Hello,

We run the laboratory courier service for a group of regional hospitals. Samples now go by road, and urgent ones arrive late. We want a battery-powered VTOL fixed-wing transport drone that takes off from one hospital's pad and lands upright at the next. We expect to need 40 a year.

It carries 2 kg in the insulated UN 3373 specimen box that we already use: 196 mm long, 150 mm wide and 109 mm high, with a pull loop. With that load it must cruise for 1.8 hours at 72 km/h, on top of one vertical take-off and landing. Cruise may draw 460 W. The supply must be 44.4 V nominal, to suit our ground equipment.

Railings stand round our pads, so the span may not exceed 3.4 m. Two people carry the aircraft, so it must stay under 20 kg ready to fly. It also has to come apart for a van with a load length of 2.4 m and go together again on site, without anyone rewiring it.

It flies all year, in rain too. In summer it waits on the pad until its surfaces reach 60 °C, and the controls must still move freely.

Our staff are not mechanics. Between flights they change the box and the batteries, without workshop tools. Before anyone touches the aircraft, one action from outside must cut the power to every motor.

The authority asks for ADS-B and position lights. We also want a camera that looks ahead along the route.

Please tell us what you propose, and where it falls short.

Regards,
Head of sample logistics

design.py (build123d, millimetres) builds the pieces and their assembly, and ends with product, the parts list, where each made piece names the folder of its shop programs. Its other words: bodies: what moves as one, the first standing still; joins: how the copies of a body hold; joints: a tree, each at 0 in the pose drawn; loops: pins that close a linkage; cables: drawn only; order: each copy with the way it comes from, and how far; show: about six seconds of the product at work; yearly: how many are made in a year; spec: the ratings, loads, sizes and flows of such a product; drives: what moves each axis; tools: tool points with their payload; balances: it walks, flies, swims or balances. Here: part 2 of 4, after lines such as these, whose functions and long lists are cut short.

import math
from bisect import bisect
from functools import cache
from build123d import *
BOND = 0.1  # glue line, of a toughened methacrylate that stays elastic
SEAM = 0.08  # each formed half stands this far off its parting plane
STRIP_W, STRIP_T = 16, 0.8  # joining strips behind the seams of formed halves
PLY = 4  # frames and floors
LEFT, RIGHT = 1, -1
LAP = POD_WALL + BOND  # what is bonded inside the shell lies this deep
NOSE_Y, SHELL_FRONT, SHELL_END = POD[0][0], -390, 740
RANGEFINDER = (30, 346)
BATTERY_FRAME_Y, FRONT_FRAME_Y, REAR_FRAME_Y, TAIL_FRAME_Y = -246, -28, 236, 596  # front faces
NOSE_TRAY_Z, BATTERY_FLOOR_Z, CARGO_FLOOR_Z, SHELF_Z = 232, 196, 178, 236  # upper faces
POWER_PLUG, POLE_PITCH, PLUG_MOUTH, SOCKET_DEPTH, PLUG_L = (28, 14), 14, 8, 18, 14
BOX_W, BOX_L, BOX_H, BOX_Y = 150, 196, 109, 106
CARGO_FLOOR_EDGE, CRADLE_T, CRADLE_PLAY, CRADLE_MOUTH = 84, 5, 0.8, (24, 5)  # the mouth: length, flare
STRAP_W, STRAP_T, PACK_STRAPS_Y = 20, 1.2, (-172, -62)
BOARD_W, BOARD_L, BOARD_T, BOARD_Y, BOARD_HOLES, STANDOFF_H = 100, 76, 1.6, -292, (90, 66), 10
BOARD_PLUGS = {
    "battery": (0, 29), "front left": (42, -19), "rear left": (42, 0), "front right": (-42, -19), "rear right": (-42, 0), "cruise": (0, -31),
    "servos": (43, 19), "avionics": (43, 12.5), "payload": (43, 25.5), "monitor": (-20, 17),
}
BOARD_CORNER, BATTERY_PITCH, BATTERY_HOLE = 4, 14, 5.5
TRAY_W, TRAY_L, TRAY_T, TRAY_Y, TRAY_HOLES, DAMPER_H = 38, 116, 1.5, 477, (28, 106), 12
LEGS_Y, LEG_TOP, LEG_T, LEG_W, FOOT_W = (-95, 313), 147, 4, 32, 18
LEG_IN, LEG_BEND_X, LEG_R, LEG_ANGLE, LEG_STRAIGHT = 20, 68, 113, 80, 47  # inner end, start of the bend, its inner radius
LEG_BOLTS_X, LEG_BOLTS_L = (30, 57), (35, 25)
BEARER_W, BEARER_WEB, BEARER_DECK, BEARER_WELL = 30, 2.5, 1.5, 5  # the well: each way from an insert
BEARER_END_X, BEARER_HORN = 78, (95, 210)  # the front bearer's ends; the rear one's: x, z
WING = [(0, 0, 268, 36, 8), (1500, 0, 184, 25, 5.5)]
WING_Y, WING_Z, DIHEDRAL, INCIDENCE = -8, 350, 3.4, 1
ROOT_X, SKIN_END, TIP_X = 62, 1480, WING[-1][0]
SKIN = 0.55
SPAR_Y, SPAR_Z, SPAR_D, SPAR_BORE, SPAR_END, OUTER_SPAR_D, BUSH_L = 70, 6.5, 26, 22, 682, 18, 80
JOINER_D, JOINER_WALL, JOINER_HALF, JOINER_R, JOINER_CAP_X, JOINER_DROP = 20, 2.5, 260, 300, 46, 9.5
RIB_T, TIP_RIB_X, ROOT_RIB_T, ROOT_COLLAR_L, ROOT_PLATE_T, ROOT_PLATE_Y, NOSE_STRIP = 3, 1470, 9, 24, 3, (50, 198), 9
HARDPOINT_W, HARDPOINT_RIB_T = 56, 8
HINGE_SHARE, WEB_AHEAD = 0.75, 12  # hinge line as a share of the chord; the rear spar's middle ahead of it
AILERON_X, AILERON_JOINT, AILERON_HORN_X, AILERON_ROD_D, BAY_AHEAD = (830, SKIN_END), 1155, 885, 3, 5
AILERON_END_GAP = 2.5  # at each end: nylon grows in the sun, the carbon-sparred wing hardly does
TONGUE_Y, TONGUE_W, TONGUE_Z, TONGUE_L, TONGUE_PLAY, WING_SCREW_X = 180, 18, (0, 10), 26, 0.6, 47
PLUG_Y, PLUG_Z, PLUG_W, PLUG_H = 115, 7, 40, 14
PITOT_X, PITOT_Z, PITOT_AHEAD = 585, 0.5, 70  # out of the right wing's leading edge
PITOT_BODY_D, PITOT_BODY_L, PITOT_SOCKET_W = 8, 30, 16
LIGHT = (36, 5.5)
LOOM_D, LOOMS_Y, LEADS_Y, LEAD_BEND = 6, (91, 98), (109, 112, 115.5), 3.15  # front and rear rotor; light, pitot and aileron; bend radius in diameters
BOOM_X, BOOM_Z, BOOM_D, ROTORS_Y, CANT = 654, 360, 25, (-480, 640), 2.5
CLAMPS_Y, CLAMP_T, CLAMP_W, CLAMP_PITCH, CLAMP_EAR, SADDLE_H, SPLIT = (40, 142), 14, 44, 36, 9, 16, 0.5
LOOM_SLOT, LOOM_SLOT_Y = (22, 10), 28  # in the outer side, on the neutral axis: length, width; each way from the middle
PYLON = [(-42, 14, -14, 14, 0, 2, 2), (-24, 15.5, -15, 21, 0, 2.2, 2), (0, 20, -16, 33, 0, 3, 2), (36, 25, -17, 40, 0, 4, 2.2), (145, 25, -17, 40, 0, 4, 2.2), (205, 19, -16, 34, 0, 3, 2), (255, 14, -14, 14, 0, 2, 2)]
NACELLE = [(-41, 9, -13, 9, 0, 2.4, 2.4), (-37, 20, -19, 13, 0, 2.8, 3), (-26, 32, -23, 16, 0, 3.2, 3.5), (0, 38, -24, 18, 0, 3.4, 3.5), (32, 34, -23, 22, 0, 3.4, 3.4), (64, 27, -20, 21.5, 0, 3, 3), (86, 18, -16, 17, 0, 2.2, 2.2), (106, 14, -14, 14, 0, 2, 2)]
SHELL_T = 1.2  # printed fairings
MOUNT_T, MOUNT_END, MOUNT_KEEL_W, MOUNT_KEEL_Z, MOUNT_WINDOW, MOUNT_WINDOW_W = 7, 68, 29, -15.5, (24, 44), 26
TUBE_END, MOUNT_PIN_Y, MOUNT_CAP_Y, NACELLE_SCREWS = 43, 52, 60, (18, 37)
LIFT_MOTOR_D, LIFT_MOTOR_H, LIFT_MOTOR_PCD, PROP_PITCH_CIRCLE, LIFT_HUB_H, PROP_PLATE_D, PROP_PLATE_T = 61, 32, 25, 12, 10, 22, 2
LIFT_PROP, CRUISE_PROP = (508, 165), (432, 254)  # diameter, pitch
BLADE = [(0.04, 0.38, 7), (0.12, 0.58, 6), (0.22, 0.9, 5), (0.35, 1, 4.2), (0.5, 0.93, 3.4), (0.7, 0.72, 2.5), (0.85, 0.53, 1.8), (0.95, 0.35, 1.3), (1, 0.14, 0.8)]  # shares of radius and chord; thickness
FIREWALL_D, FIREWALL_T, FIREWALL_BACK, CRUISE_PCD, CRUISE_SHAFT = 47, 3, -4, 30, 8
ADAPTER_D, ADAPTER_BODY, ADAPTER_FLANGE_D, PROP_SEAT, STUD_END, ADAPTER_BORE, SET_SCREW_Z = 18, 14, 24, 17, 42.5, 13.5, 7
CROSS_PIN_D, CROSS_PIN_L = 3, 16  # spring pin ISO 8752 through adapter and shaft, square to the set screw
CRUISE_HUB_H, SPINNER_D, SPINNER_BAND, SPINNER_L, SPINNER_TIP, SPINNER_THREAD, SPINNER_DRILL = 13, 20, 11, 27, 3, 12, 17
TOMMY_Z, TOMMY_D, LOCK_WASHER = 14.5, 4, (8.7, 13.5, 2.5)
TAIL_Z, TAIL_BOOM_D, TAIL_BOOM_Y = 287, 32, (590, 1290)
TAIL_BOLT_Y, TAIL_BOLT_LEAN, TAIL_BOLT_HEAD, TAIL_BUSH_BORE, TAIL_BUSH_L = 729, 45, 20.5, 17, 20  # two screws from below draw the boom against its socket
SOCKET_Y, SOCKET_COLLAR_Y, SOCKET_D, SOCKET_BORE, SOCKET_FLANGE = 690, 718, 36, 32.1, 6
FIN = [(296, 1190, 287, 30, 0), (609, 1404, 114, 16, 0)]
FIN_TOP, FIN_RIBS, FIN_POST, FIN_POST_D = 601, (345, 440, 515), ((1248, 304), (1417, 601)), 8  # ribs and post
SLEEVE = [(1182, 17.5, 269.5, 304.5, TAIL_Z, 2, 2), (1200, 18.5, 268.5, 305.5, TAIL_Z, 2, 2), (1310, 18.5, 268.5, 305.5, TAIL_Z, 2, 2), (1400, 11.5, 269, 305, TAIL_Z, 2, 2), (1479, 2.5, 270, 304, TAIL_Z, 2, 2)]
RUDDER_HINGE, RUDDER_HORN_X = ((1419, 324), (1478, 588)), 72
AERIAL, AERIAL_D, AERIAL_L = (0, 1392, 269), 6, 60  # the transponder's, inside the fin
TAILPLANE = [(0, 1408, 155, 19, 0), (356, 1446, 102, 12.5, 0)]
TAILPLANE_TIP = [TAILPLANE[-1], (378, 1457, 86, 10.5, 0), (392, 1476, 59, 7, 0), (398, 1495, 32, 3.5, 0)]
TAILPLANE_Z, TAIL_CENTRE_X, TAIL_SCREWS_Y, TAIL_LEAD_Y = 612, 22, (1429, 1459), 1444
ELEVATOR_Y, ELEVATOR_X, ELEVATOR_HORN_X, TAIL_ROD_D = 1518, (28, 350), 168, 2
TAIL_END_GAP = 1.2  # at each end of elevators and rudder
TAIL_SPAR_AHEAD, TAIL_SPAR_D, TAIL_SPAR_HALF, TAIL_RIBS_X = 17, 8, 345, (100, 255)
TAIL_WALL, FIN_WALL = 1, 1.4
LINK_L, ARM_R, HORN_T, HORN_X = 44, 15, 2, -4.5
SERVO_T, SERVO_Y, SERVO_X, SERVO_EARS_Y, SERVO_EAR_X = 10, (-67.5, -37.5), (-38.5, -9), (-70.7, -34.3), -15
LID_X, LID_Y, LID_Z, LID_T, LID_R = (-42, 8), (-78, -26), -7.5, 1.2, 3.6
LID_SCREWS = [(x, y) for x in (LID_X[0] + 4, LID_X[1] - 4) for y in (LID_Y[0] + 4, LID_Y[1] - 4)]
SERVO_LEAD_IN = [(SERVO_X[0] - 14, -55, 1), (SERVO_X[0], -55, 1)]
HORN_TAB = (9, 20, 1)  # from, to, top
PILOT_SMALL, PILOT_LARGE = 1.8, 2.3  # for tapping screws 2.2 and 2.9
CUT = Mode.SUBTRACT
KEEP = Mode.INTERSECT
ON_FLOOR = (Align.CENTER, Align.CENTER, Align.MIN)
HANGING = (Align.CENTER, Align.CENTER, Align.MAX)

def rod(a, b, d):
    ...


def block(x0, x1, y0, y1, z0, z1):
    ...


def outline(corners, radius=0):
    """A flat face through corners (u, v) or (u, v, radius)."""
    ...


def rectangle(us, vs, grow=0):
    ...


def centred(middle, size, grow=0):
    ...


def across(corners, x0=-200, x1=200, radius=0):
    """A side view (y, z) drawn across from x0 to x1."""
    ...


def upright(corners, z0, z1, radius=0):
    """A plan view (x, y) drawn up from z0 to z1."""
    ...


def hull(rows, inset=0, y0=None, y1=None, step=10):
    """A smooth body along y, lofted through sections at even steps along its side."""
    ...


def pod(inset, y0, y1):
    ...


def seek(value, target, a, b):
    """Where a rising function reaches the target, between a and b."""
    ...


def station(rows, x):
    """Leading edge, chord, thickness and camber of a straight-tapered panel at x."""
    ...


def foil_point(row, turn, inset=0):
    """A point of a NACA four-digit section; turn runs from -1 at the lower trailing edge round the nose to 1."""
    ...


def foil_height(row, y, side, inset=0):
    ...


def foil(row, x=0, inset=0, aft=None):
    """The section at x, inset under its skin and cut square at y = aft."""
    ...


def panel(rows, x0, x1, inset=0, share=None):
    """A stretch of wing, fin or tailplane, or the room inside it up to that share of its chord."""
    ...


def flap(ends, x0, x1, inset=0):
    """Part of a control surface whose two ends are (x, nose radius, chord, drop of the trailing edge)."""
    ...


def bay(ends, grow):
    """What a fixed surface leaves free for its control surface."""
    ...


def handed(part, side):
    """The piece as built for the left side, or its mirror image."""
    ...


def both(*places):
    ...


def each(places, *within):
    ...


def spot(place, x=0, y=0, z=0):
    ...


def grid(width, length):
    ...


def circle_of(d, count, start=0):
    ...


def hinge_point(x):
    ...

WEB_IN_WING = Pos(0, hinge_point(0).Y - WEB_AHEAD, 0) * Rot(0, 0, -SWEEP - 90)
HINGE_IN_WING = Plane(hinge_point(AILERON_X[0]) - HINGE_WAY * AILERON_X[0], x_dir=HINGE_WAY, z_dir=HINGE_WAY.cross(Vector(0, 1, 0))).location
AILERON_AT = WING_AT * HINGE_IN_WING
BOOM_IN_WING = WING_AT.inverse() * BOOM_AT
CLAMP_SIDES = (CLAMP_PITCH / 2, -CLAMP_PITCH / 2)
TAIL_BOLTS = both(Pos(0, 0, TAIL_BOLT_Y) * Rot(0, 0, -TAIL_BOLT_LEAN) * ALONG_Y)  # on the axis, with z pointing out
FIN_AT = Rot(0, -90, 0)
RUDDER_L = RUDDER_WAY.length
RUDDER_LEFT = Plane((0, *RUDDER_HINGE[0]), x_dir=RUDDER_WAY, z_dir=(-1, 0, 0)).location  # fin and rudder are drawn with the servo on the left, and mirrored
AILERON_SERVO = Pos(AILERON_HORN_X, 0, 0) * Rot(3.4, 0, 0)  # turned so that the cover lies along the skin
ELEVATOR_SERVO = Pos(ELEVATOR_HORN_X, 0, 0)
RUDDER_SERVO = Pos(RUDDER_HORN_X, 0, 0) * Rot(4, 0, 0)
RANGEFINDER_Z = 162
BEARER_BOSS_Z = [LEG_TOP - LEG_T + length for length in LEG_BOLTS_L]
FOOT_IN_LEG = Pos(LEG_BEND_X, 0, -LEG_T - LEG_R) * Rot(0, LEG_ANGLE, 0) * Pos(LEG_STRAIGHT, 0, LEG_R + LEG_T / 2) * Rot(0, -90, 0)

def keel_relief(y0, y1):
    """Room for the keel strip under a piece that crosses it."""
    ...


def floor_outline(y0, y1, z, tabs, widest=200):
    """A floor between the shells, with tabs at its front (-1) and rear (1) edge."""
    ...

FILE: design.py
def make_cargo_cradle():
    """A rim round three sides of the box, which slides in on the floor through its flared mouth."""
    mouth, back, half, (lead_in, flare) = -CARGO_FLOOR_EDGE, BOX_W / 2 + 0.3, BOX_L / 2 + CRADLE_PLAY, CRADLE_MOUTH
    arm = [(back, half, 8), (mouth + lead_in, half), (mouth, half + flare, 2), (mouth, half + 10, 2), (back + 10, half + 10, 12)]
    with BuildPart() as cradle:
        with BuildSketch():
            add(outline(arm + [(x, -y, *r) for x, y, *r in arm[::-1]]))
            with Locations((back, 0)):
                RectangleRounded(6, STRAP_W + 6, 2, mode=CUT)
        extrude(amount=CRADLE_T)
    return cradle.part


def make_avionics_shelf():
    with BuildPart() as shelf:
        with BuildSketch():
            add(floor_outline(REAR_FRAME_Y + PLY, TRAY_Y + TRAY_L / 2 + 8, SHELF_Z, [-1]))
            with Locations((0, TRAY_Y)):
                RectangleRounded(48, 80, 12, mode=CUT)
                with Locations(*grid(*TRAY_HOLES)):
                    Circle(1.7, mode=CUT)
            with Locations((0, 362)):
                RectangleRounded(130, 44, 12, mode=CUT)
        extrude(amount=-PLY)
    return shelf.part


def make_avionics_tray():
    with BuildPart() as tray:
        with BuildSketch():
            RectangleRounded(TRAY_W, TRAY_L, 5)
            RectangleRounded(14, 66, 6, mode=CUT)
            with Locations(*grid(*TRAY_HOLES)):
                Circle(1.7, mode=CUT)
        extrude(amount=TRAY_T)
    return tray.part


def make_power_board():
    with BuildPart() as board:
        with BuildSketch():
            RectangleRounded(BOARD_W, BOARD_L, BOARD_CORNER)
            with Locations(*grid(*BOARD_HOLES)):
                Circle(1.6, mode=CUT)
            with Locations(BOARD_PLUGS["battery"]):
                with GridLocations(BATTERY_PITCH, 0, 2, 1):
                    Circle(BATTERY_HOLE / 2, mode=CUT)  # the battery's leads are soldered in
        extrude(amount=BOARD_T)
    return board.part


# ---------------------------------------------------------------- legs

LEG_BOLTS = [side * x for side in (LEFT, RIGHT) for x in LEG_BOLTS_X]
LEG_ALLOWANCE = math.radians(LEG_ANGLE) * (LEG_R + LEG_T / 2)


def make_leg():
    """Tapers evenly along its bend, from LEG_W to FOOT_W."""
    turn, r = math.radians(LEG_ANGLE), LEG_R + LEG_T / 2
    centre = -LEG_T - LEG_R
    angles = [turn * k / 8 for k in range(9)]
    widths = [(LEG_W + (FOOT_W - LEG_W) * a / turn) / 2 for a in angles]
    sections = [Pos(LEG_BEND_X, 0, centre) * Rot(0, math.degrees(a), 0) * Wire.make_polygon([(0, y, z) for y, z in rectangle((-w, w), (r - LEG_T / 2, r + LEG_T / 2))]) for a, w in zip(angles, widths)]
    with BuildPart() as leg:
        add(upright([(LEG_IN, -LEG_W / 2, 6), (LEG_BEND_X, -LEG_W / 2), (LEG_BEND_X, LEG_W / 2), (LEG_IN, LEG_W / 2, 6)], -LEG_T, 0))
        add(Solid.make_loft(sections))
        add(FOOT_IN_LEG * block(-LEG_T / 2, LEG_T / 2, -FOOT_W / 2, FOOT_W / 2, 0, LEG_STRAIGHT))
        with Locations(*[(x, 0) for x in LEG_BOLTS_X]):
            Cylinder(2.25, 3 * LEG_T, mode=CUT)
    return leg.part


def make_leg_pad(k):
    y = LEGS_Y[k]
    with BuildPart() as pad:
        add(upright(centred((0, y), (2 * LEG_BEND_X + 2, LEG_W + 4)), LEG_TOP, 185, 9))
        with BuildSketch(Plane.XY.offset(LEG_TOP + 4.5)):
            with Locations((0, y)):
                RectangleRounded(2 * LEG_BOLTS_X[0] - 16, LEG_W - 4, 4)
            with Locations(*[(side * sum(LEG_BOLTS_X) / 2, y) for side in (LEFT, RIGHT)]):
                RectangleRounded(LEG_BOLTS_X[1] - LEG_BOLTS_X[0] - 14, LEG_W - 4, 4)
        if k == 0:
            extrude(amount=40, mode=CUT)  # the front pad is deep enough for pockets
        add(pod(-BOND, y - 40, y + 40), mode=CUT)
        with Locations(*[(x, y, LEG_TOP) for x in LEG_BOLTS]):
            Cylinder(2.25, 80, mode=CUT)
    return pad.part


def make_leg_bearer(k):
    """A box beam on the belly. The front one's deck is bonded under the battery floor; the rear one runs up both sides as a half frame."""
    y, boss, (inner, outer) = LEGS_Y[k], BEARER_BOSS_Z[k], LEG_BOLTS_X
    top, (horn_x, horn_z), wide = (BATTERY_FLOOR_Z - PLY, boss + 12)[k], BEARER_HORN, 120
    half = ([(BEARER_END_X, 140), (BEARER_END_X, top)], [(wide, 140), (wide, horn_z), (horn_x, horn_z), (outer + 7, top)])[k]
    inside = (y - BEARER_W / 2 + BEARER_WEB, y + BEARER_W / 2 - BEARER_WEB)
    pair = lambda x0, x1: ((x0, x1), (-x1, -x0))
    with BuildPart() as wells:
        add([block(*xs, *inside, boss, horn_z + 1) for xs in (*pair(inner - BEARER_WELL, inner + BEARER_WELL), *pair(outer - BEARER_WELL, wide))])
        add(pod(LAP + BEARER_DECK, y - 40, y + 70), mode=KEEP)
    with BuildPart() as bearer:
        add(Pos(0, y, 0) * Rot(90, 0, 0) * upright(half + [(-x, z) for x, z in half[::-1]], -BEARER_W / 2, BEARER_W / 2))
        add(wells.part, mode=CUT)
        add([upright(rectangle(xs, inside), 130, top - BEARER_DECK, 3) for xs in ((7 - inner, inner - 7), *pair(inner + 7, outer - 7))], mode=CUT)
        add(Pos(0, y + 20, boss - 1) * Rot(90, 0, 0) * upright(centred((0, 0), (26, 10)), 0, 40, 4), mode=CUT)  # camera lead
        if k == 1:
            add(upright(rectangle((RANGEFINDER[0] - 16, RANGEFINDER[0] + 16), (y + 13, RANGEFINDER[1] + 16)), 140, RANGEFINDER_Z))
            add(rod((*RANGEFINDER, 130), (*RANGEFINDER, 170), 18), mode=CUT)
        add(pod(LAP, y - 40, y + 70), mode=KEEP)
        add(keel_relief(y - 16, y + 16), mode=CUT)
        with Locations(*[(x, y, boss) for x in LEG_BOLTS]):
            Cylinder(2.25, 80, mode=CUT)
            Cylinder(2.5, 16, mode=CUT)  # inserts M4
    return bearer.part


# ---------------------------------------------------------------- servo seats and control surfaces


def lid_outline(grow=0):
    return [(x, y, LID_R + grow) for x, y in rectangle(LID_X, LID_Y, grow)]


def servo_seat(grow):
    """Plate and screw bosses behind a servo's cover."""
    return [upright(lid_outline(grow), -14, LID_Z + 3), *(rod((x, y, -13), (x, y, 0), 6) for x, y in LID_SCREWS)]


def servo_room():
    """The cover's recess, the servo's pocket and the screws' pilot holes."""
    pocket = [block(SERVO_X[0] - 0.6, 0, SERVO_Y[0] - 0.5, SERVO_Y[1] + 0.5, -10, SERVO_T / 2 + 0.3), block(SERVO_EAR_X - 8, SERVO_EAR_X + 4, SERVO_EARS_Y[0] - 3.5, SERVO_EARS_Y[1] + 3.5, -10, SERVO_T / 2 + 0.3)]
    swing = block(HORN_X - 2, 0, -LINK_L - 10, -LINK_L + 10, -10, 0)
    return [upright(lid_outline(0.3), -25, LID_Z), *pocket, swing, *(rod((x, y, -10), (x, y, -1), PILOT_SMALL) for x, y in LID_SCREWS)]


def servo_pad():
    return upright(lid_outline(-0.1), LID_Z - 1, LID_Z + 2.9)


def make_servo_cover(side):
    with BuildPart() as cover:
        add(upright(lid_outline(), LID_Z - LID_T, LID_Z))
        chamfer(cover.edges().group_by(Axis.Z)[0], 0.5)
        add([block(SERVO_EAR_X - 7, SERVO_EAR_X, y - 2.9, y + 2.9, LID_Z, 3) for y in SERVO_EARS_Y])  # posts for the servo's ears
        add(block(SERVO_X[0] + 2, SERVO_X[0] + 6, SERVO_Y[0] + 2, SERVO_Y[1] - 2, LID_Z, -SERVO_T / 2))
        add([rod((SERVO_EAR_X - 8, y, 0), (SERVO_EAR_X + 1, y, 0), PILOT_SMALL) for y in SERVO_EARS_Y], mode=CUT)
        with Locations(*[(x, y, LID_Z) for x, y in LID_SCREWS]):
            Cylinder(1.2, 6, mode=CUT)
        add(upright(centred((HORN_X, -LINK_L), (4.5, 20)), -12, 0, 1.5), mode=CUT)  # the arm's slot
    return handed(cover.part, side)


def make_horn():
    front, back, top = HORN_TAB
    with BuildPart() as horn:
        add(across([(front, top), (front, -8.6, 1), (-3.5, -11, 3), (-3.5, -ARM_R - 4.5, 3.5), (back, -8, 4), (back, top)], -HORN_T / 2, HORN_T / 2))
        add(rod((-5, 0, -ARM_R), (5, 0, -ARM_R), 2), mode=CUT)  # M2
    return horn.part


def control_surface(ends, x0, x1, ribs, rod_d, servo=None):
    """A hollow surface about its hinge, x, with ribs (from, to) and a slot for the horn."""
    with BuildPart() as surface:
        add(flap(ends, x0, x1))
        add([flap(ends, a[1], b[0], 0.8) for a, b in zip(ribs, ribs[1:])], mode=CUT)
        add(rod((x0 - 1, 0, 0), (x1 + 1, 0, 0), rod_d + 0.3), mode=CUT)
        add(rod((x0 - 1, rod_d + 3.3, 0), (ribs[-2][1] + 1, rod_d + 3.3, 0), 4.1), mode=CUT)  # lets the powder out
        if servo:
            add(servo * block(HORN_X - HORN_T / 2 - BOND, HORN_X + HORN_T / 2 + BOND, HORN_TAB[0] - BOND, HORN_TAB[1] + BOND, -20, HORN_TAB[2] + BOND), mode=CUT)
    return surface.part


def horn_rib(x):
    return (x + HORN_X - 3.5, x + HORN_X + 3.5)


# ---------------------------------------------------------------- wing

WING_LAP = SKIN + BOND
SKIN_START = ROOT_X + 0.2
HARDPOINT_X, HARDPOINT_Y = BOOM_IN_WING.position.X, (CLAMPS_Y[0] - 8, CLAMPS_Y[1] + 8)
BAY_RIB_X, WEB_START = (AILERON_X[0] - 8.5, AILERON_X[0] - 1.5), AILERON_X[0] - 11
PITOT_NOTCH = [(PITOT_X + 4.5, -8), (PITOT_X + 4.5, 3.2, 4.2), (PITOT_X - 4.5, 3.2, 4.2), (PITOT_X - 4.5, -8)]  # routed in both right skins
NOSE_STRIP_X = (SKIN_START + ROOT_RIB_T + 0.5, TIP_RIB_X - RIB_T / 2 - 0.5)
AILERON_ENDS = [(x, foil_height(station(WING, x), hinge_point(x).Y, 1) - hinge_point(x).Z - 0.1, station(WING, x)[1] - hinge_point(x).Y, -hinge_point(x).Z) for x in AILERON_X]


def web_front(x):
    return hinge_point(x).Y - WEB_AHEAD - RIB_T / 2


def skin_form(face, inset):
    """The outside of the upper (1) or lower (-1) skin, or the tool inside it, running out past the parting."""
    sections = []
    first, last = ROOT_X - 15 - 5 * inset, SKIN_END + 15 + 5 * inset
    for x in (first + (last - first) * k / 16 for k in range(17)):
        points = [foil_point(station(WING, x), face * k / 20, inset) + Vector(x, 0, 0) for k in range(21)]
        skirt = [points[-1], Vector(x, points[-1].Y + 30, -face * (5 + inset)), Vector(x, points[0].Y - 0.3, -face * (5 + inset)), points[0]]
        sections.append(Wire([Edge.make_spline(points, parameters=list(range(21))), *(Edge.make_line(a, b) for a, b in zip(skirt, skirt[1:]))]))
    return Solid.make_loft(sections)


def skin_plan():
    """The routed outline, from the root's leading edge aft and round to the tip's."""
    bay_x, edge = AILERON_X[0] - 1, lambda x: station(WING, x)[1] - 0.2
    return [(SKIN_START, -8), (SKIN_START, edge(SKIN_START)), (bay_x, edge(bay_x)), (bay_x, hinge_point(bay_x).Y - BAY_AHEAD, 4.5), (SKIN_END, hinge_point(SKIN_END).Y - BAY_AHEAD), (SKIN_END, -8)]


def skin_windows():
    """Routed windows of the lower skin: for the servo, and for the boom's looms."""
    lid = [(*tuple(spot(HINGE_IN_WING * AILERON_SERVO, x, y, LID_Z))[:2], LID_R + 0.6) for x, y in rectangle(LID_X, LID_Y, 0.6)]
    return [lid, [(x, y, 6) for x, y in centred((HARDPOINT_X + 12, LOOMS_Y[0]), (20, 38))]]


def skin_holes():
    """For the hardpoint's posts."""
    return [(*tuple(spot(BOOM_IN_WING, x, y, SADDLE_H + 3))[:2], 12) for x in CLAMP_SIDES for y in CLAMPS_Y]


@cache
def skin_blank(face):
    with BuildPart() as skin:
        add(skin_form(face, 0))
        add(upright(skin_plan(), *sorted((face * SEAM, face * 50))), mode=KEEP)
        add(skin_form(face, SKIN), mode=CUT)
    return skin.part


def make_wing_skin(side, face):
    with BuildPart() as skin:
        add(skin_blank(face))
        if face < 0:
            add([upright(window, -30, 5) for window in skin_windows()], mode=CUT)
            add([rod((x, y, -30), (x, y, 5), d) for x, y, d in skin_holes()], mode=CUT)
        if side == RIGHT:
            add(upright(PITOT_NOTCH, -30, 30), mode=CUT)
    return handed(skin.part, side)


def from_wing_plug(y):
    """Out of the plug, and over to a lane behind the spar."""
    return [(SKIN_START + PLUG_L, y + 10, PLUG_Z), (95, y + 10, PLUG_Z), (150, y, PLUG_Z)]


# Leads inside the wing: diameter, corners
LIGHT_WAY = (2, [*from_wing_plug(LEADS_Y[0]), (700, LEADS_Y[0], PLUG_Z), (730, 88, 17.3), (770, 54, 17.3), (800, *LIGHT), (TIP_X - 12, *LIGHT)])
PITOT_WAY = (2.5, [*from_wing_plug(LEADS_Y[1])[:2], (110, 111, 21.4), (135, 64, 21.4), (165, 43, PITOT_Z), (PITOT_X, 43, PITOT_Z), (PITOT_X, PITOT_BODY_L, PITOT_Z)])
AILERON_WAY = (3, [*from_wing_plug(LEADS_Y[2]), (780, LEADS_Y[2], PLUG_Z), *(tuple(spot(HINGE_IN_WING * AILERON_SERVO, *point)) for point in SERVO_LEAD_IN)])


def lead_room(d, corners):
    with BuildPart() as room:
        with BuildLine():
            FilletPolyline(*corners, radius=LEAD_BEND * d)
        with BuildSketch(Plane(corners[0], z_dir=(1, 0, 0))):
            Circle(d / 2 + 0.2)
        sweep()
    return room.part


def round_pitot(d, y0, y1):
    return rod((PITOT_X, y0, PITOT_Z), (PITOT_X, y1, PITOT_Z), d)


def pitot_socket_blank(grow=0):
    """A pad for the wing's nose, and the sleeve behind it."""
    half = PITOT_SOCKET_W / 2 + grow
    return [block(PITOT_X - half, PITOT_X + half, -5, NOSE_STRIP + 3 + grow, -20, 20), round_pitot(PITOT_BODY_D + 3 + 2 * grow, 0, PITOT_BODY_L + 2 + grow)]


def make_nose_strip(side):
    """Laps both skins behind their seam at the leading edge."""
    x0, x1 = NOSE_STRIP_X
    with BuildPart() as strip:
        add(block(x0, x1, -5, NOSE_STRIP, -20, 20))
        add(panel(WING, x0 - 5, x1 + 5, WING_LAP, 0.1), mode=KEEP)
        add(panel(WING, x0 - 10, x1 + 10, WING_LAP + STRIP_T, 0.12), mode=CUT)
        if side == RIGHT:
            add(round_pitot(PITOT_BODY_D + 2 * BOND, -5, NOSE_STRIP), mode=CUT)
    return handed(strip.part, side)


def make_wing_foam(side):
    """Poured into the lower skin as the bonding jig shuts; it rises round the spars and leads, and bonds to both skins."""
    x0, x1 = SKIN_START + ROOT_RIB_T + BOND, TIP_RIB_X - RIB_T / 2 - BOND
    looms = [(LOOM_D, [*from_wing_plug(y), (HARDPOINT_X, y, PLUG_Z)]) for y in LOOMS_Y]
    with BuildPart() as foam:
        add(panel(WING, x0, x1, WING_LAP, 0.97))
        add(block(0, TIP_X, -5, NOSE_STRIP + BOND, -20, 20) - panel(WING, x0 - 10, x1 + 10, WING_LAP + STRIP_T + BOND, 0.12), mode=CUT)
        for end, d in ((TIP_X, OUTER_SPAR_D), (SPAR_END, SPAR_D), (SKIN_START + ROOT_COLLAR_L, SPAR_D + 4)):
            add(rod((0, SPAR_Y, SPAR_Z), (end + BOND, SPAR_Y, SPAR_Z), d + 2 * BOND), mode=CUT)
        add([
            across(centred((PLUG_Y, PLUG_Z), (PLUG_W, PLUG_H), BOND), 0, SKIN_START + PLUG_L + BOND, 3),
            upright(rectangle((HARDPOINT_X - HARDPOINT_W / 2, HARDPOINT_X + HARDPOINT_W / 2), HARDPOINT_Y, BOND), -30, 40),
            HINGE_IN_WING * AILERON_SERVO * upright(lid_outline(5 + BOND), -30, 40),
            WEB_IN_WING * block(-200, RIB_T / 2 + BOND, WEB_START - BOND, TIP_X, -30, 40),
        ], mode=CUT)
        if side == RIGHT:
            add(pitot_socket_blank(BOND), mode=CUT)
        add([lead_room(*way) for way in (*looms, LIGHT_WAY, AILERON_WAY, *[PITOT_WAY] * (side == RIGHT))], mode=CUT)
    return handed(foam.part, side)


def make_tip_rib():
    """Keeps the foam out of the tip."""
    tip_face = TIP_RIB_X + RIB_T / 2
    with BuildPart() as rib:
        extrude(Face(foil(station(WING, tip_face), -RIB_T / 2, WING_LAP, web_front(tip_face) - 0.02)), RIB_T, dir=(1, 0, 0))
        with BuildSketch(Plane.YZ):
            with Locations((SPAR_Y, SPAR_Z)):
                Circle(OUTER_SPAR_D / 2 + BOND)
            with Locations(LIGHT):
                Circle(1.5)
        extrude(amount=RIB_T, both=True, mode=CUT)
    return rib.part


def make_rear_spar():
    edges = {1: [], -1: []}
    for along in (WEB_START, AILERON_JOINT, SKIN_END - 7.5):
        aft = spot(WEB_IN_WING, -RIB_T / 2, along)
        for face in edges:
            edges[face].append((along, foil_height(station(WING, aft.X), aft.Y, face, WING_LAP)))
    with BuildPart() as web:
        add(across(edges[-1] + edges[1][::-1], -RIB_T / 2, RIB_T / 2))
    return web.part


def make_root_plate():
    """Carries the spar's torque across the plug's window to the tongue."""
    with BuildPart() as plate:
        extrude(Face(foil(station(WING, SKIN_START + ROOT_PLATE_T), -ROOT_PLATE_T / 2, WING_LAP, ROOT_PLATE_Y[1])), ROOT_PLATE_T, dir=(1, 0, 0))
        with BuildSketch(Plane.YZ):
            Rectangle(2 * ROOT_PLATE_Y[0], 80)
            with Locations((SPAR_Y, SPAR_Z)):
                Circle(SPAR_D / 2 + BOND)
            add(outline(centred((PLUG_Y, PLUG_Z), (PLUG_W, PLUG_H), BOND), 3))
            add(outline(rectangle((TONGUE_Y - TONGUE_W / 2, TONGUE_Y + TONGUE_W / 2), TONGUE_Z, BOND)))
        extrude(amount=ROOT_PLATE_T, both=True, mode=CUT)
    return plate.part


def make_root_rib(side):
    x0, x1 = SKIN_START, SKIN_START + ROOT_RIB_T
    with BuildPart() as rib:
        add(panel(WING, x0, x1, WING_LAP, 0.96))
        add(block(x0 - 1, x0 + ROOT_PLATE_T + BOND, ROOT_PLATE_Y[0] - 0.3, ROOT_PLATE_Y[1] + 0.3, -30, 40), mode=CUT)
        add(block(ROOT_X - TONGUE_L, x1, TONGUE_Y - TONGUE_W / 2, TONGUE_Y + TONGUE_W / 2, *TONGUE_Z))
        chamfer(rib.edges().group_by(Axis.X)[0], 1)
        add(rod((x1, SPAR_Y, SPAR_Z), (x0 + ROOT_COLLAR_L, SPAR_Y, SPAR_Z), SPAR_D + 4))
        add(rod((x0, SPAR_Y, SPAR_Z), (x0 + ROOT_COLLAR_L, SPAR_Y, SPAR_Z), SPAR_D + 2 * BOND), mode=CUT)
        add(across(centred((PLUG_Y, PLUG_Z), (PLUG_W, PLUG_H), BOND), x0 - 1, x1 + 1, 3), mode=CUT)
        add([across(centred(*pocket), x0 - 1, x1 - 1.5, 3.5) for pocket in (((33, 4.5), (26, 17)), ((215, 3), (26, 8)))], mode=CUT)
        with Locations((WING_SCREW_X, TONGUE_Y, 0)):
            Cylinder(3, 30, mode=CUT)  # insert M5
    return handed(rib.part, side)


def make_hardpoint(side):
    """A box on the spar, open below: two deep ribs, a deck, and four posts that carry a boom's clamps."""
    x0, x1 = (HARDPOINT_X + s * HARDPOINT_W / 2 for s in (-1, 1))
    y0, y1 = HARDPOINT_Y
    posts = [(x, y) for x in CLAMP_SIDES for y in CLAMPS_Y]
    deck = [(y, foil_height(station(WING, x1), y, 1, WING_LAP + 1.5)) for y in (y1 - 2, 120, 95, SPAR_Y, 50, y0 + 2)]
    with BuildPart() as room:
        add(across([(y0 + 2, -30), (y1 - 2, -30), *deck], x0 + HARDPOINT_RIB_T, x1 - HARDPOINT_RIB_T))
        add(rod((x0, SPAR_Y, SPAR_Z), (x1, SPAR_Y, SPAR_Z), SPAR_D + 3), mode=CUT)
        add([BOOM_IN_WING * rod((x, y, -10), (x, y, 70), 14) for x, y in posts], mode=CUT)
    with BuildPart() as hardpoint:
        add(block(x0, x1, y0, y1, -30, 40))
        add(panel(WING, x0 - 5, x1 + 5, WING_LAP, 0.8), mode=KEEP)
        add(room.part, mode=CUT)
        add([BOOM_IN_WING * rod((x, y, SADDLE_H), (x, y, SADDLE_H + 12), 10.5) for x, y in posts])
        add([BOOM_IN_WING * rod((x, y, 0), (x, y, SADDLE_H + 14), 5) for x, y in posts], mode=CUT)  # inserts M4
        add(rod((x0 - 1, SPAR_Y, SPAR_Z), (x1 + 1, SPAR_Y, SPAR_Z), SPAR_D + 2 * BOND), mode=CUT)
        add(across(rectangle(LOOMS_Y, (PLUG_Z, PLUG_Z), 3.6), x0 - 1, HARDPOINT_X, 3.5), mode=CUT)  # looms and leads pass on the ribs' neutral axis
        add(across(rectangle(LEADS_Y[::2], (PLUG_Z, PLUG_Z), 2.1), x0 - 1, x1 + 1, 2), mode=CUT)
    return handed(hardpoint.part, side)


def make_spar_bush():
    with BuildPart() as bush:
        Cylinder(SPAR_BORE / 2 - BOND, BUSH_L, align=ON_FLOOR)
        Cylinder(OUTER_SPAR_D / 2 + BOND, BUSH_L, align=ON_FLOOR, mode=CUT)
        chamfer(bush.edges().filter_by(GeomType.CIRCLE), 0.5)
    return bush.part


JOINER_STRAIGHT = JOINER_HALF - JOINER_R * math.tan(math.radians(DIHEDRAL))


def make_joiner():
    lean = Vector(math.cos(math.radians(DIHEDRAL)), 0, math.sin(math.radians(DIHEDRAL)))
    end, knee = lean * JOINER_HALF, lean * (JOINER_HALF - JOINER_STRAIGHT)
    far = lambda p: Vector(-p.X, 0, p.Z)
    with BuildPart() as joiner:
        with BuildLine():
            Line(end, knee)
            TangentArc(knee, far(knee), tangent=-lean)
            Line(far(knee), far(end))
        with BuildSketch(Plane(end, z_dir=lean)):
            Circle(JOINER_D / 2)
            Circle(JOINER_D / 2 - JOINER_WALL, mode=CUT)
        sweep()
        chamfer([e for e in joiner.edges().filter_by(GeomType.CIRCLE) if abs(e.arc_center.X) > JOINER_STRAIGHT and e.radius > JOINER_D / 2 - 1], 0.8)
    return joiner.part


def make_servo_frame(side):
    at = HINGE_IN_WING * AILERON_SERVO
    with BuildPart() as frame:
        add(at * upright(lid_outline(5), -14, 30))  # a wall up to the upper skin keeps the foam out
        add([at * upright(lid_outline(3.8), -14, 30), at * rod(*SERVO_LEAD_IN, 4)], mode=CUT)
        add([at * shape for shape in servo_seat(4.5)])
        add(panel(WING, AILERON_HORN_X - 60, AILERON_HORN_X + 30, WING_LAP, 0.8), mode=KEEP)
        add(at * servo_pad())
        add([at * shape for shape in servo_room()], mode=CUT)
    return handed(frame.part, side)


def make_bay_rib(side):
    """Closes the wing beside the aileron, and takes the end of the hinge rod."""
    x0, x1 = BAY_RIB_X
    with BuildPart() as rib:
        add(panel(WING, x0, x1, WING_LAP, 0.96))
        add(WEB_IN_WING * block(-RIB_T / 2 - 0.02, 200, x1 - 50, x1 + 50, -30, 40), mode=CUT)
        add(HINGE_IN_WING * rod((x1 - 5.5, 0, 0), (x1 + 5, 0, 0), AILERON_ROD_D + BOND), mode=CUT)
    return handed(rib.part, side)


LUG_AT = AILERON_AT * Pos(AILERON_JOINT - 3, 0, 0)
LUG_BACK = RIB_T / 2 - WEB_AHEAD + 0.05


def make_hinge_lug():
    with BuildPart() as lug:
        add(block(-10, 10, LUG_BACK, LUG_BACK + 2, -6.5, 6.5))
        add(across([(LUG_BACK, -4.5), (3.5, -3.5, 3.2), (3.5, 3.5, 3.2), (LUG_BACK, 4.5)], -2, 2))
        add(rod((-5, 0, 0), (5, 0, 0), AILERON_ROD_D + BOND), mode=CUT)
    return lug.part

def make_wing_tip(side):
    lead, chord, thick, camber = station(WING, SKIN_END)
    x0 = SKIN_END + BOND
    rows = [(x0, lead, chord, thick), (x0 + 9, lead, chord - 0.5, thick - 0.6), (TIP_X - 4, lead + 1.5, chord - 2.5, 0.84 * thick), (TIP_X, lead + 5, chord - 7, 0.58 * thick)]
    with BuildPart() as room:
        extrude(Face(foil(station(WING, SKIN_END), x0 - 10, WING_LAP + 1.3, web_front(SKIN_END) - 4)), 22, dir=(1, 0, 0))
        add(rod((x0 - 12, SPAR_Y, SPAR_Z), (TIP_X, SPAR_Y, SPAR_Z), OUTER_SPAR_D + 9), mode=CUT)
    with BuildPart() as tip:
        add(Solid.make_loft([foil((y, c, t, camber), x) for x, y, c, t in rows]))
        extrude(Face(foil(station(WING, SKIN_END), x0 - 8, WING_LAP, web_front(SKIN_END) - 1)), 9, dir=(1, 0, 0))  # spigot inside the skins
        add(room.part, mode=CUT)
        add(rod((x0 - 10, SPAR_Y, SPAR_Z), (x0 + 9, SPAR_Y, SPAR_Z), OUTER_SPAR_D + 2 * BOND), mode=CUT)
        add(rod((x0, *LIGHT), (TIP_X + 1, *LIGHT), 8 + 2 * BOND), mode=CUT)
        add(HINGE_IN_WING * rod((x0 - 5, 0, 0), (TIP_X + 5, 0, 0), AILERON_ROD_D + BOND), mode=CUT)
    return handed(tip.part, side)


AILERON_DOWEL = ((AILERON_JOINT - 2, 15, -1), (AILERON_JOINT + 9, 15, -1))


def make_inner_aileron(side):  # in two lengths to fit the printer
    x0 = AILERON_X[0] - 1 + AILERON_END_GAP
    ribs = [(x0, x0 + 3), horn_rib(AILERON_HORN_X), (1020, 1022), (AILERON_JOINT - 9, AILERON_JOINT)]
    with BuildPart() as aileron:
        add(control_surface(AILERON_ENDS, x0, AILERON_JOINT, ribs, AILERON_ROD_D, AILERON_SERVO))
        add(block(AILERON_JOINT - 6, AILERON_JOINT + 1, -15, 5, -15, 15), mode=CUT)  # round the middle lug
        add(rod(*AILERON_DOWEL, 6))
    return handed(aileron.part, side)


def make_outer_aileron(side):
    x1 = AILERON_X[1]
    ribs = [(AILERON_JOINT, AILERON_JOINT + 8), (1320, 1322), (x1 - AILERON_END_GAP - 4, x1)]
    with BuildPart() as aileron:
        add(control_surface(AILERON_ENDS, AILERON_JOINT, x1, ribs, AILERON_ROD_D))
        add(HINGE_IN_WING.inverse() * block(SKIN_END - AILERON_END_GAP, TIP_X, 0, 250, -30, 40), mode=CUT)  # square with the tip
        add(rod(*AILERON_DOWEL, 6 + 2 * BOND), mode=CUT)
    return handed(aileron.part, side)


def make_pitot_socket():
    with BuildPart() as socket:
        add(pitot_socket_blank())
        add(panel(WING, PITOT_X - PITOT_SOCKET_W, PITOT_X + PITOT_SOCKET_W, WING_LAP + STRIP_T + BOND, 0.2), mode=KEEP)
        add(round_pitot(PITOT_BODY_D + 2 * BOND, -5, PITOT_BODY_L), mode=CUT)
        add(round_pitot(4, 0, PITOT_BODY_L + 5), mode=CUT)  # for the lead
    return handed(socket.part, RIGHT)


# ---------------------------------------------------------------- booms

JOINER_CAP_SIDES = tuple(x - math.copysign(BOOM_D - JOINER_D, x) / 2 for x in CLAMP_SIDES)


def cap_sketch(bore):
    """Half a clamp, seen along its tube, under the split."""
    width = CLAMP_W - BOOM_D + bore
    with BuildSketch() as cap:
        Circle(bore / 2 + 3)
        RectangleRounded(width, 2 * (CLAMP_EAR - (BOOM_D - bore) / 2), 1)
        fillet([v for v in cap.vertices() if abs(math.hypot(v.X, v.Y) - bore / 2 - 3) < 0.01 and v.Y < -1], 3.2)
        Circle(bore / 2, mode=CUT)
        with Locations((0, -SPLIT)):
            Rectangle(2 * width, width, align=(Align.CENTER, Align.MIN), mode=CUT)
    return cap.sketch


def saddle_sketch():
    with BuildSketch() as saddle:
        add(outline([(-CLAMP_W / 2, SPLIT), (CLAMP_W / 2, SPLIT), (CLAMP_W / 2, SADDLE_H, 1), (-CLAMP_W / 2, SADDLE_H, 1)]))
        Circle(BOOM_D / 2, mode=CUT)
    return saddle.sketch


def make_clamp(sketch, sides):
    with BuildPart() as clamp:
        extrude(Plane.XZ * sketch, CLAMP_T / 2, both=True)
        with Locations(*[(x, 0, 0) for x in sides]):
            Cylinder(2.25, 50, mode=CUT)
    return clamp.part


def make_pylon():
    wing_row = station(WING, BOOM_IN_WING.position.X - 25)
    wing_at = Pos(0, 0, BOOM_IN_WING.inverse().position.Z) * Rot(-INCIDENCE, 0, 0)
    wing = [Solid.extrude(Face(foil(wing_row, -40, -0.5)), (80, 0, 0)), block(-40, 40, -0.5, wing_row[1] + 15, 0, 40)]
    with BuildPart() as pylon:
        add(hull(PYLON, step=7))
        add(hull(PYLON, SHELL_T, PYLON[1][0] + 4, PYLON[-1][0] - 34, 7), mode=CUT)
        add(rod((0, -60, 0), (0, 270, 0), BOOM_D + 2 * BOND), mode=CUT)
        add([wing_at * shape for shape in wing], mode=CUT)
        add([block(-CLAMP_W / 2 - 0.4, CLAMP_W / 2 + 0.4, y - CLAMP_T / 2 - 0.4, y + CLAMP_T / 2 + 0.4, -30, 0) for y in CLAMPS_Y], mode=CUT)  # the caps show underneath
    return pylon.part


MOUNT_OUTLINE = [(-CLAMP_W / 2, -CLAMP_W / 2, CLAMP_W / 2), (CLAMP_W / 2, -CLAMP_W / 2, CLAMP_W / 2), (CLAMP_W / 2, MOUNT_END, 3), (-CLAMP_W / 2, MOUNT_END, 3)]
MOUNT_KEEL = [(x, y, 2) for x, y in rectangle((-MOUNT_KEEL_W / 2, MOUNT_KEEL_W / 2), (MOUNT_WINDOW[1], MOUNT_END))]
MOUNT_WINDOW_OUTLINE = [(x, y, 4.5) for x, y in rectangle((-MOUNT_WINDOW_W / 2, MOUNT_WINDOW_W / 2), MOUNT_WINDOW)]
MOTOR_SCREWS = circle_of(LIFT_MOTOR_PCD, 4, 45)
MOTOR_SCREW_SINK, MOUNT_EYE, PIN_HOLE = 3.4, 11, 2.97
MOUNT_UNDER = -SPLIT - MOUNT_T


def make_motor_mount():
    with BuildPart() as mount:
        add(upright(MOUNT_OUTLINE, MOUNT_UNDER, -SPLIT))
        add(upright(MOUNT_KEEL, MOUNT_KEEL_Z, MOUNT_UNDER))
        add(upright(MOUNT_WINDOW_OUTLINE, -20, 0), mode=CUT)
        add(rod((0, sum(MOUNT_WINDOW) / 2, 0), (0, MOUNT_END + 1, 0), BOOM_D), mode=CUT)
        Cylinder(MOUNT_EYE / 2, 40, mode=CUT)
        with Locations(*[(x, y, MOUNT_UNDER) for x, y in MOTOR_SCREWS]):
            Cylinder(1.7, 40, mode=CUT)
            Cylinder(3, 2 * MOTOR_SCREW_SINK, mode=CUT)
        with Locations(*both(Pos(*NACELLE_SCREWS))):
            Cylinder(1.7, 40, mode=CUT)
        with Locations(*[(x, MOUNT_CAP_Y) for x in CLAMP_SIDES]):
            Cylinder(2, 40, mode=CUT)  # M4
        with Locations((0, MOUNT_PIN_Y)):
            Cylinder(PIN_HOLE / 2, 40, mode=CUT)  # reamed tight for the pin that sets the cant
    return mount.part


@cache
def nacelle():
    with BuildPart() as room:
        add(hull(NACELLE, SHELL_T, NACELLE[1][0], NACELLE[-1][0] - 14, 7))
        add([rod((x, NACELLE_SCREWS[1], -40), (x, NACELLE_SCREWS[1], 40), 8.5) for x in (NACELLE_SCREWS[0], -NACELLE_SCREWS[0])], mode=CUT)
    with BuildPart() as shell:
        add(hull(NACELLE, step=7))
        add(room.part, mode=CUT)
        add(rod((0, TUBE_END - 2, 0), (0, 120, 0), BOOM_D + 0.4), mode=CUT)
        add(block(-CLAMP_W / 2 - 0.6, CLAMP_W / 2 + 0.6, 28, 46, MOUNT_UNDER, -SPLIT), mode=CUT)  # the posts stand on the mount
    return shell.part


NACELLE_SCREW_Z = -10


def make_nacelle_tub():
    with BuildPart() as tub:
        add(nacelle())
        add(block(-50, 50, -50, 120, -SPLIT - 0.2, 40), mode=CUT)
        with Locations(*both(Pos(*NACELLE_SCREWS, NACELLE_SCREW_Z))):
            Cylinder(1.7, 10, mode=CUT)
            Cylinder(3, 20, align=HANGING, mode=CUT)
        with BuildSketch(Plane.XY.offset(-30)):
            with GridLocations(9, 0, 3, 1):
                SlotOverall(36, 4, rotation=90)  # air and rain leave here
        extrude(amount=15, mode=CUT)
    return tub.part


def make_nacelle_cowl():
    with BuildPart() as cowl:
        add(nacelle())
        add(block(-50, 50, -50, 120, -40, -SPLIT), mode=CUT)
        Cylinder(LIFT_MOTOR_D / 2 + 2, 80, mode=CUT)
        with Locations(*both(Pos(*NACELLE_SCREWS))):
            Cylinder(PILOT_LARGE / 2, 24, mode=CUT)
    return cowl.part


def make_prop_plate():
    with BuildPart() as plate:
        with BuildSketch():
            Circle(PROP_PLATE_D / 2)
            Circle(2.1, mode=CUT)
            with Locations(*circle_of(PROP_PITCH_CIRCLE, 2)):
                Circle(1.6, mode=CUT)
        extrude(amount=PROP_PLATE_T)
    return plate.part


# ---------------------------------------------------------------- cruise drive

STUD_D, STUD_THREAD = 8, 15
ADAPTER_PROFILE = [(ADAPTER_D / 2 - 0.5, 0), (ADAPTER_D / 2, 0.5), (ADAPTER_D / 2, ADAPTER_BODY), (ADAPTER_FLANGE_D / 2, ADAPTER_BODY), (ADAPTER_FLANGE_D / 2, PROP_SEAT), (STUD_D / 2, PROP_SEAT), (STUD_D / 2, STUD_END - 1), (STUD_D / 2 - 1, STUD_END)]
DRILL_POINT = math.tan(math.radians(31))  # depth of a 118 degree point, a unit of radius


def make_prop_adapter():
    bore = CRUISE_SHAFT / 2
    with BuildPart() as adapter:
        with BuildSketch(Plane.XZ):
            add(outline([*ADAPTER_PROFILE, (0, STUD_END), (0, ADAPTER_BORE + bore * DRILL_POINT), (bore, ADAPTER_BORE), (bore, 0.4), (bore + 0.4, 0)]))  # stud M8, bore H7
        revolve()
        add(rod((0, 0, SET_SCREW_Z), (0, 15, SET_SCREW_Z), 4), mode=CUT)  # M4, onto the shaft's flat
        add(rod((-15, 0, SET_SCREW_Z), (15, 0, SET_SCREW_Z), CROSS_PIN_D), mode=CUT)
    return adapter.part


SPINNER_R = ((SPINNER_L - SPINNER_BAND) ** 2 + (SPINNER_D / 2 - SPINNER_TIP) ** 2) / (SPINNER_D - 2 * SPINNER_TIP)


def make_spinner():
    """The propeller's nut."""
    with BuildPart() as nut:
        with BuildSketch(Plane.XZ):
            with BuildLine():
                Polyline((SPINNER_TIP, SPINNER_L), (0, SPINNER_L), (0, SPINNER_DRILL + 3.4 * DRILL_POINT), (3.4, SPINNER_DRILL), (3.4, SPINNER_THREAD), (4, SPINNER_THREAD), (4, 0), (SPINNER_D / 2, 0), (SPINNER_D / 2, SPINNER_BAND))  # M8
                TangentArc((SPINNER_D / 2, SPINNER_BAND), (SPINNER_TIP, SPINNER_L), tangent=(0, 1))
            make_face()
        revolve()
        add(rod((-15, 0, TOMMY_Z), (15, 0, TOMMY_Z), TOMMY_D), mode=CUT)  # for a tommy bar
    return nut.part


# ---------------------------------------------------------------- tail

SOCKET_END = SHELL_END + BOND + SOCKET_FLANGE
SOCKET_COLLAR_D, SOCKET_FLANGE_D, SOCKET_NOSE_R = 45, 48, 5
TAIL_BUSH_D = TAIL_BOOM_D - 2 - 2 * BOND


def make_tail_socket():
    bore, sleeve, collar, flange, shoulder = SOCKET_BORE / 2, SOCKET_D / 2, SOCKET_COLLAR_D / 2, SOCKET_FLANGE_D / 2, SOCKET_END - SOCKET_FLANGE
    outside = [(sleeve, SOCKET_Y), (sleeve, SOCKET_COLLAR_Y), (collar, SOCKET_COLLAR_Y), (collar, shoulder), (flange, shoulder)]
    with BuildPart() as socket:
        with BuildSketch(Plane.XZ):
            add(outline([*outside, (flange, SOCKET_END, SOCKET_NOSE_R), (bore + 0.8, SOCKET_END), (bore, SOCKET_END - 0.8), (bore, SOCKET_Y)]))
        revolve()
        with Locations(*each(TAIL_BOLTS, Pos(0, 0, TAIL_BOLT_HEAD - 2.25))):
            Cylinder(2.25, 10, mode=CUT)
            Cone(2.25, 8.25, 6, align=ON_FLOOR, mode=CUT)
    return socket.part


def make_tail_bush():
    """Bonded into the boom; it takes the two screws, and the leads pass through it."""
    with BuildPart() as bush:
        with Locations((0, 0, TAIL_BOLT_Y)):
            Cylinder(TAIL_BUSH_D / 2, TAIL_BUSH_L)
            chamfer(bush.edges().group_by(Axis.Z)[-1], 0.5)
            Cylinder(TAIL_BUSH_BORE / 2, TAIL_BUSH_L, mode=CUT)
        with Locations(*TAIL_BOLTS):
            Cylinder(2, TAIL_BOOM_D, align=ON_FLOOR, mode=CUT)  # M4
    return bush.part


def rudder_end(x):
    hinge = spot(RUDDER_LEFT, x)
    past_edge = lambda s: (p := spot(RUDDER_LEFT, x, s)).Y - sum(station(FIN, p.Z)[:2])
    return (x, foil_height(station(FIN, hinge.Z), hinge.Y, 1) - 0.1, seek(past_edge, 0, 0, 100), 0)


RUDDER_ENDS = [rudder_end(0), rudder_end(RUDDER_L)]
ELEVATOR_ENDS = [(x, foil_height(station(TAILPLANE, x), ELEVATOR_Y, 1) - 0.1, sum(station(TAILPLANE, x)[:2]) - ELEVATOR_Y, 0) for x in ELEVATOR_X]
FIN_LEADS = ((1322, 400), (TAIL_LEAD_Y, 572))  # y, z of the elevators' leads inside the fin
FIN_LOW_LEADS = (1315, 1367)  # y of these and of the rudder's lead at the lowest rib
FIN_POST_AT = Plane((0, *FIN_POST[0]), z_dir=Vector(0, *FIN_POST[1]) - Vector(0, *FIN_POST[0])).location
FIN_POST_L = math.dist(*FIN_POST)


def make_fin():
    servo = RUDDER_LEFT * RUDDER_SERVO
    levels = [FIN[0][0] + 2, *FIN_RIBS, FIN_TOP - 13]
    with BuildPart() as room:
        add([FIN_AT * panel(FIN, z0 + 0.8, z1 - 0.8, FIN_WALL, 0.86) for z0, z1 in zip(levels, levels[1:])])
        add(RUDDER_LEFT * bay([(x + math.copysign(5, x - 1), r, c, d) for x, r, c, d in RUDDER_ENDS], 2), mode=CUT)
        add([rod((0, 1170, TAIL_Z), (0, TAIL_BOOM_Y[1] + 2, TAIL_Z), TAIL_BOOM_D + 4), FIN_POST_AT * rod((0, 0, -5), (0, 0, 22), FIN_POST_D + 5)], mode=CUT)
        add([servo * shape for shape in servo_seat(1.5)], mode=CUT)
    with BuildPart() as fin:
        add(FIN_AT * panel(FIN, FIN[0][0], FIN_TOP))
        add(hull(SLEEVE, step=16))
        add(servo * servo_pad())
        add(room.part, mode=CUT)
        add(hull(SLEEVE, 1.2, TAIL_BOOM_Y[1] + 2.5, 1405, 16) - Pos(AERIAL) * rod((0, 0, -5), (0, 0, 12), AERIAL_D + 4), mode=CUT)
        with Locations(AERIAL):
            Cylinder(AERIAL_D / 2 + BOND, 30, mode=CUT)
        add([rod((0, 1170, TAIL_Z), (0, TAIL_BOOM_Y[1], TAIL_Z), TAIL_BOOM_D + 2 * BOND), rod((0, 1170, TAIL_Z), (0, TAIL_BOOM_Y[1] + 5, TAIL_Z), TAIL_BOOM_D - 4)], mode=CUT)
        add(RUDDER_LEFT * bay(RUDDER_ENDS, 0.8), mode=CUT)
        add([servo * shape for shape in servo_room()], mode=CUT)
        add(RUDDER_LEFT * rod((-4, 0, 0), (RUDDER_L + 20, 0, 0), TAIL_ROD_D + BOND), mode=CUT)
        add(FIN_POST_AT * rod((0, 0, 4), (0, 0, FIN_POST_L + 10), FIN_POST_D + 2 * BOND), mode=CUT)
        with Locations(*[(0, y, FIN_RIBS[0]) for y in FIN_LOW_LEADS], *[(0, station([(z, y) for y, z in FIN_LEADS], level)[0], level) for level in FIN_RIBS[1:]]):
            Box(12, 18, 4, mode=CUT)  # the leads pass the ribs
        with Locations((0, TAIL_LEAD_Y, FIN_TOP)):
            Cylinder(4.5, 32, mode=CUT)
        with Locations(*[(0, y, FIN_TOP) for y in TAIL_SCREWS_Y]):
            Cylinder(2.5, 24, mode=CUT)  # inserts M4
    return handed(fin.part, RIGHT)


def make_rudder():
    ribs = [(TAIL_END_GAP, 4), horn_rib(RUDDER_HORN_X), (RUDDER_L - 4, RUDDER_L - TAIL_END_GAP)]
    return handed(control_surface(RUDDER_ENDS, ribs[0][0], ribs[-1][1], ribs, TAIL_ROD_D, RUDDER_SERVO), RIGHT)


def make_elevator(side):
    x0, x1 = ELEVATOR_X[0] + TAIL_END_GAP, ELEVATOR_X[1] - TAIL_END_GAP
    ribs = [(x0, x0 + 3), horn_rib(ELEVATOR_HORN_X), (x1 - 3, x1)]
    return handed(control_surface(ELEVATOR_ENDS, x0, x1, ribs, TAIL_ROD_D, ELEVATOR_SERVO), side)


TAIL_SPAR_Y = ELEVATOR_Y - TAIL_SPAR_AHEAD
TAIL_SCREW_Z = 5.5


def make_tailplane_half(side):  # the tailplane is in three lengths to fit the printer
    hinge = Pos(0, ELEVATOR_Y, 0)
    servo = hinge * ELEVATOR_SERVO
    levels = [TAIL_CENTRE_X + 1.5, *TAIL_RIBS_X, ELEVATOR_X[1] - 10]
    with BuildPart() as room:
        add([panel(TAILPLANE, x0 + 0.8, x1 - 0.8, TAIL_WALL, 0.8) for x0, x1 in zip(levels, levels[1:])])
        add(hinge * bay([(x + math.copysign(12, x - 100), r, c, d) for x, r, c, d in ELEVATOR_ENDS], 2), mode=CUT)
        add([servo * shape for shape in servo_seat(1.5)], mode=CUT)
    with BuildPart() as half:
        add(panel(TAILPLANE, TAIL_CENTRE_X, TAILPLANE[1][0]))
        add(Solid.make_loft([foil(row[1:], row[0]) for row in TAILPLANE_TIP]))
        add(servo * servo_pad())
        add(room.part, mode=CUT)
        add(hinge * bay(ELEVATOR_ENDS, 0.8), mode=CUT)
        add([servo * shape for shape in servo_room()], mode=CUT)
        add(rod((0, TAIL_SPAR_Y, 0), (TAIL_SPAR_HALF + 1, TAIL_SPAR_Y, 0), TAIL_SPAR_D + 2 * BOND), mode=CUT)
        add(rod((0, ELEVATOR_Y, 0), (ELEVATOR_X[1] + 7, ELEVATOR_Y, 0), TAIL_ROD_D + BOND), mode=CUT)
        add([across(centred((y, 0), (length, 9)), x - 4, x + 4, 4) for x, y, length in zip(levels, (1458, 1462, 1470), (52, 48, 32))], mode=CUT)  # for the lead, and the powder
    return handed(half.part, side)


def make_tailplane_centre():
    halves = lambda shape: [shape, shape.mirror(Plane.YZ)]
    with BuildPart() as centre:
        add(halves(panel(TAILPLANE, 0, TAIL_CENTRE_X)))
        add(Pos(0, 0, -TAILPLANE_Z) * FIN_AT * panel(FIN, FIN_TOP, FIN[1][0]))  # foot on the fin
        add(across(centred((TAIL_LEAD_Y, 0), (18, 12)), radius=4), mode=CUT)
        add(across(centred((1479, 0), (24, 11)), radius=4), mode=CUT)
        add(upright(centred((0, TAIL_LEAD_Y), (10, 9)), -20, 0, 3), mode=CUT)
        add(rod((-30, TAIL_SPAR_Y, 0), (30, TAIL_SPAR_Y, 0), TAIL_SPAR_D + 2 * BOND), mode=CUT)
        with Locations(*[(0, y, TAIL_SCREW_Z) for y in TAIL_SCREWS_Y]):
            Cylinder(2.25, 50, mode=CUT)
            Cylinder(4.1, 10, align=ON_FLOOR, mode=CUT)
    return centre.part




def make_tube(d, bore, length):
    with BuildPart() as tube:
        Cylinder(d / 2, length, align=ON_FLOOR)
        if bore:
            Cylinder(bore / 2, length, align=ON_FLOOR, mode=CUT)
    return tube.part


def loom_slot(grow=0):
    return across(centred((0, 0), LOOM_SLOT, grow), 0, BOOM_D, LOOM_SLOT[1] / 2 - 0.2 + grow)


def make_lift_boom():
    half = (ROTORS_Y[1] - ROTORS_Y[0]) / 2
    with BuildPart() as tube:
        add(rod((0, TUBE_END - half, 0), (0, half - TUBE_END, 0), BOOM_D))
        add(rod((0, -half, 0), (0, half, 0), BOOM_D - 2), mode=CUT)
        add([Pos(0, y, 0) * loom_slot() for y in (-LOOM_SLOT_Y, LOOM_SLOT_Y)], mode=CUT)
        with Locations((0, MOUNT_PIN_Y - half), (0, half - MOUNT_PIN_Y)):
            Cylinder(1.6, BOOM_D, align=HANGING, mode=CUT)
    return tube.part


def make_slot_edging():
    """Keeps a loom off the carbon's edge."""
    tube = lambda d: rod((0, -LOOM_SLOT[0], 0), (0, LOOM_SLOT[0], 0), d)
    with BuildPart() as edging:
        add(loom_slot(1.5) & tube(BOOM_D + 2))
        add([tube(BOOM_D) - loom_slot(), tube(BOOM_D - 3), loom_slot(-0.8)], mode=CUT)
    return edging.part


def make_tail_boom():
    with BuildPart() as tube:
        with Locations((0, 0, TAIL_BOOM_Y[0])):
            add(make_tube(TAIL_BOOM_D, TAIL_BOOM_D - 2, TAIL_BOOM_Y[1] - TAIL_BOOM_Y[0]))
        with Locations(*TAIL_BOLTS):
            Cylinder(2.25, TAIL_BOOM_D, align=ON_FLOOR, mode=CUT)
    return tube.part


def make_propeller(size, chord, steepest, hub_h, hand, bores):
    """Thrust along +z; hand 1 turns anticlockwise seen from there."""
    sections = []
    for share, width, thick in BLADE:
        r, c = share * size[0] / 2, width * chord
        angle = min(math.degrees(math.atan2(size[1], 2 * math.pi * r)), steepest * min(share / BLADE[2][0], 1))
        sections.append(Pos(r, 0, hub_h / 2 + 6 * share) * Rot(-angle, 0, 0) * foil((-0.42 * c, c, thick, 0.03 * c)))
    blade = Solid.make_loft(sections)
    blade = blade.mirror(Plane.XZ) if hand > 0 else blade
    with BuildPart() as propeller:
        Cylinder(14, hub_h, align=ON_FLOOR)
        add([blade, blade.rotate(Axis.Z, 180)])
        for x, y, d in bores:
            with Locations((x, y)):
                Cylinder(d / 2, 3 * hub_h, mode=CUT)
    return propeller.part


def make_lift_propeller(hand):
    return make_propeller(LIFT_PROP, 50, 20, LIFT_HUB_H, hand, [(0, 0, 4.05), *((x, y, 3.2) for x, y in circle_of(PROP_PITCH_CIRCLE, 2))])


def make_outrunner_stator(stator_d, stack, base_d, height, screws, thread):
    """Base, bearing tube and twelve wound teeth; the mounting face is z = 0."""
    with BuildPart() as stator:
        Cylinder(base_d / 2, 4.5, align=ON_FLOOR)
        Cylinder(10, height - 6, align=ON_FLOOR)
        with Locations((0, 0, (height + 2) / 2)):
            Cylinder(stator_d / 2, stack)
            Cylinder(stator_d / 2 - 1.5, stack + 5)
            with PolarLocations(stator_d * 0.42, 12):
                Box(stator_d * 0.3, 2, stack + 5, mode=CUT)
        with Locations((0, 0, height - 6)):
            Cylinder(10.5, 6, align=ON_FLOOR, mode=CUT)  # round the bell's hub
        with Locations(*screws):
            Cylinder(thread / 2, 4.5, align=ON_FLOOR, mode=CUT)
        Cylinder(CRUISE_SHAFT / 2 + 0.05, 3 * height, mode=CUT)
    return stator.part


def outrunner_bell(bell_d, stator_d, height):
    """Magnet ring, spoked lid and the shaft in its two ball bearings."""
    with BuildPart() as bell:
        with Locations((0, 0, 5)):
            Cylinder(bell_d / 2, height - 6, align=ON_FLOOR)
            chamfer(bell.edges().group_by(Axis.Z)[-1], 1.5)
            Cylinder(stator_d / 2 + 0.4, height - 8.5, align=ON_FLOOR, mode=CUT)
        with BuildSketch(Plane.XY.offset(height - 5)):
            with PolarLocations(stator_d * 0.35, 6, 30):
                RectangleRounded(stator_d * 0.2, stator_d * 0.22, 2.5)
        extrude(amount=5, mode=CUT)
        with Locations((0, 0, height)):
            Cylinder(10, 5.8, align=HANGING)
            Cylinder(CRUISE_SHAFT / 2, height - 0.5, align=HANGING)
    return bell.part
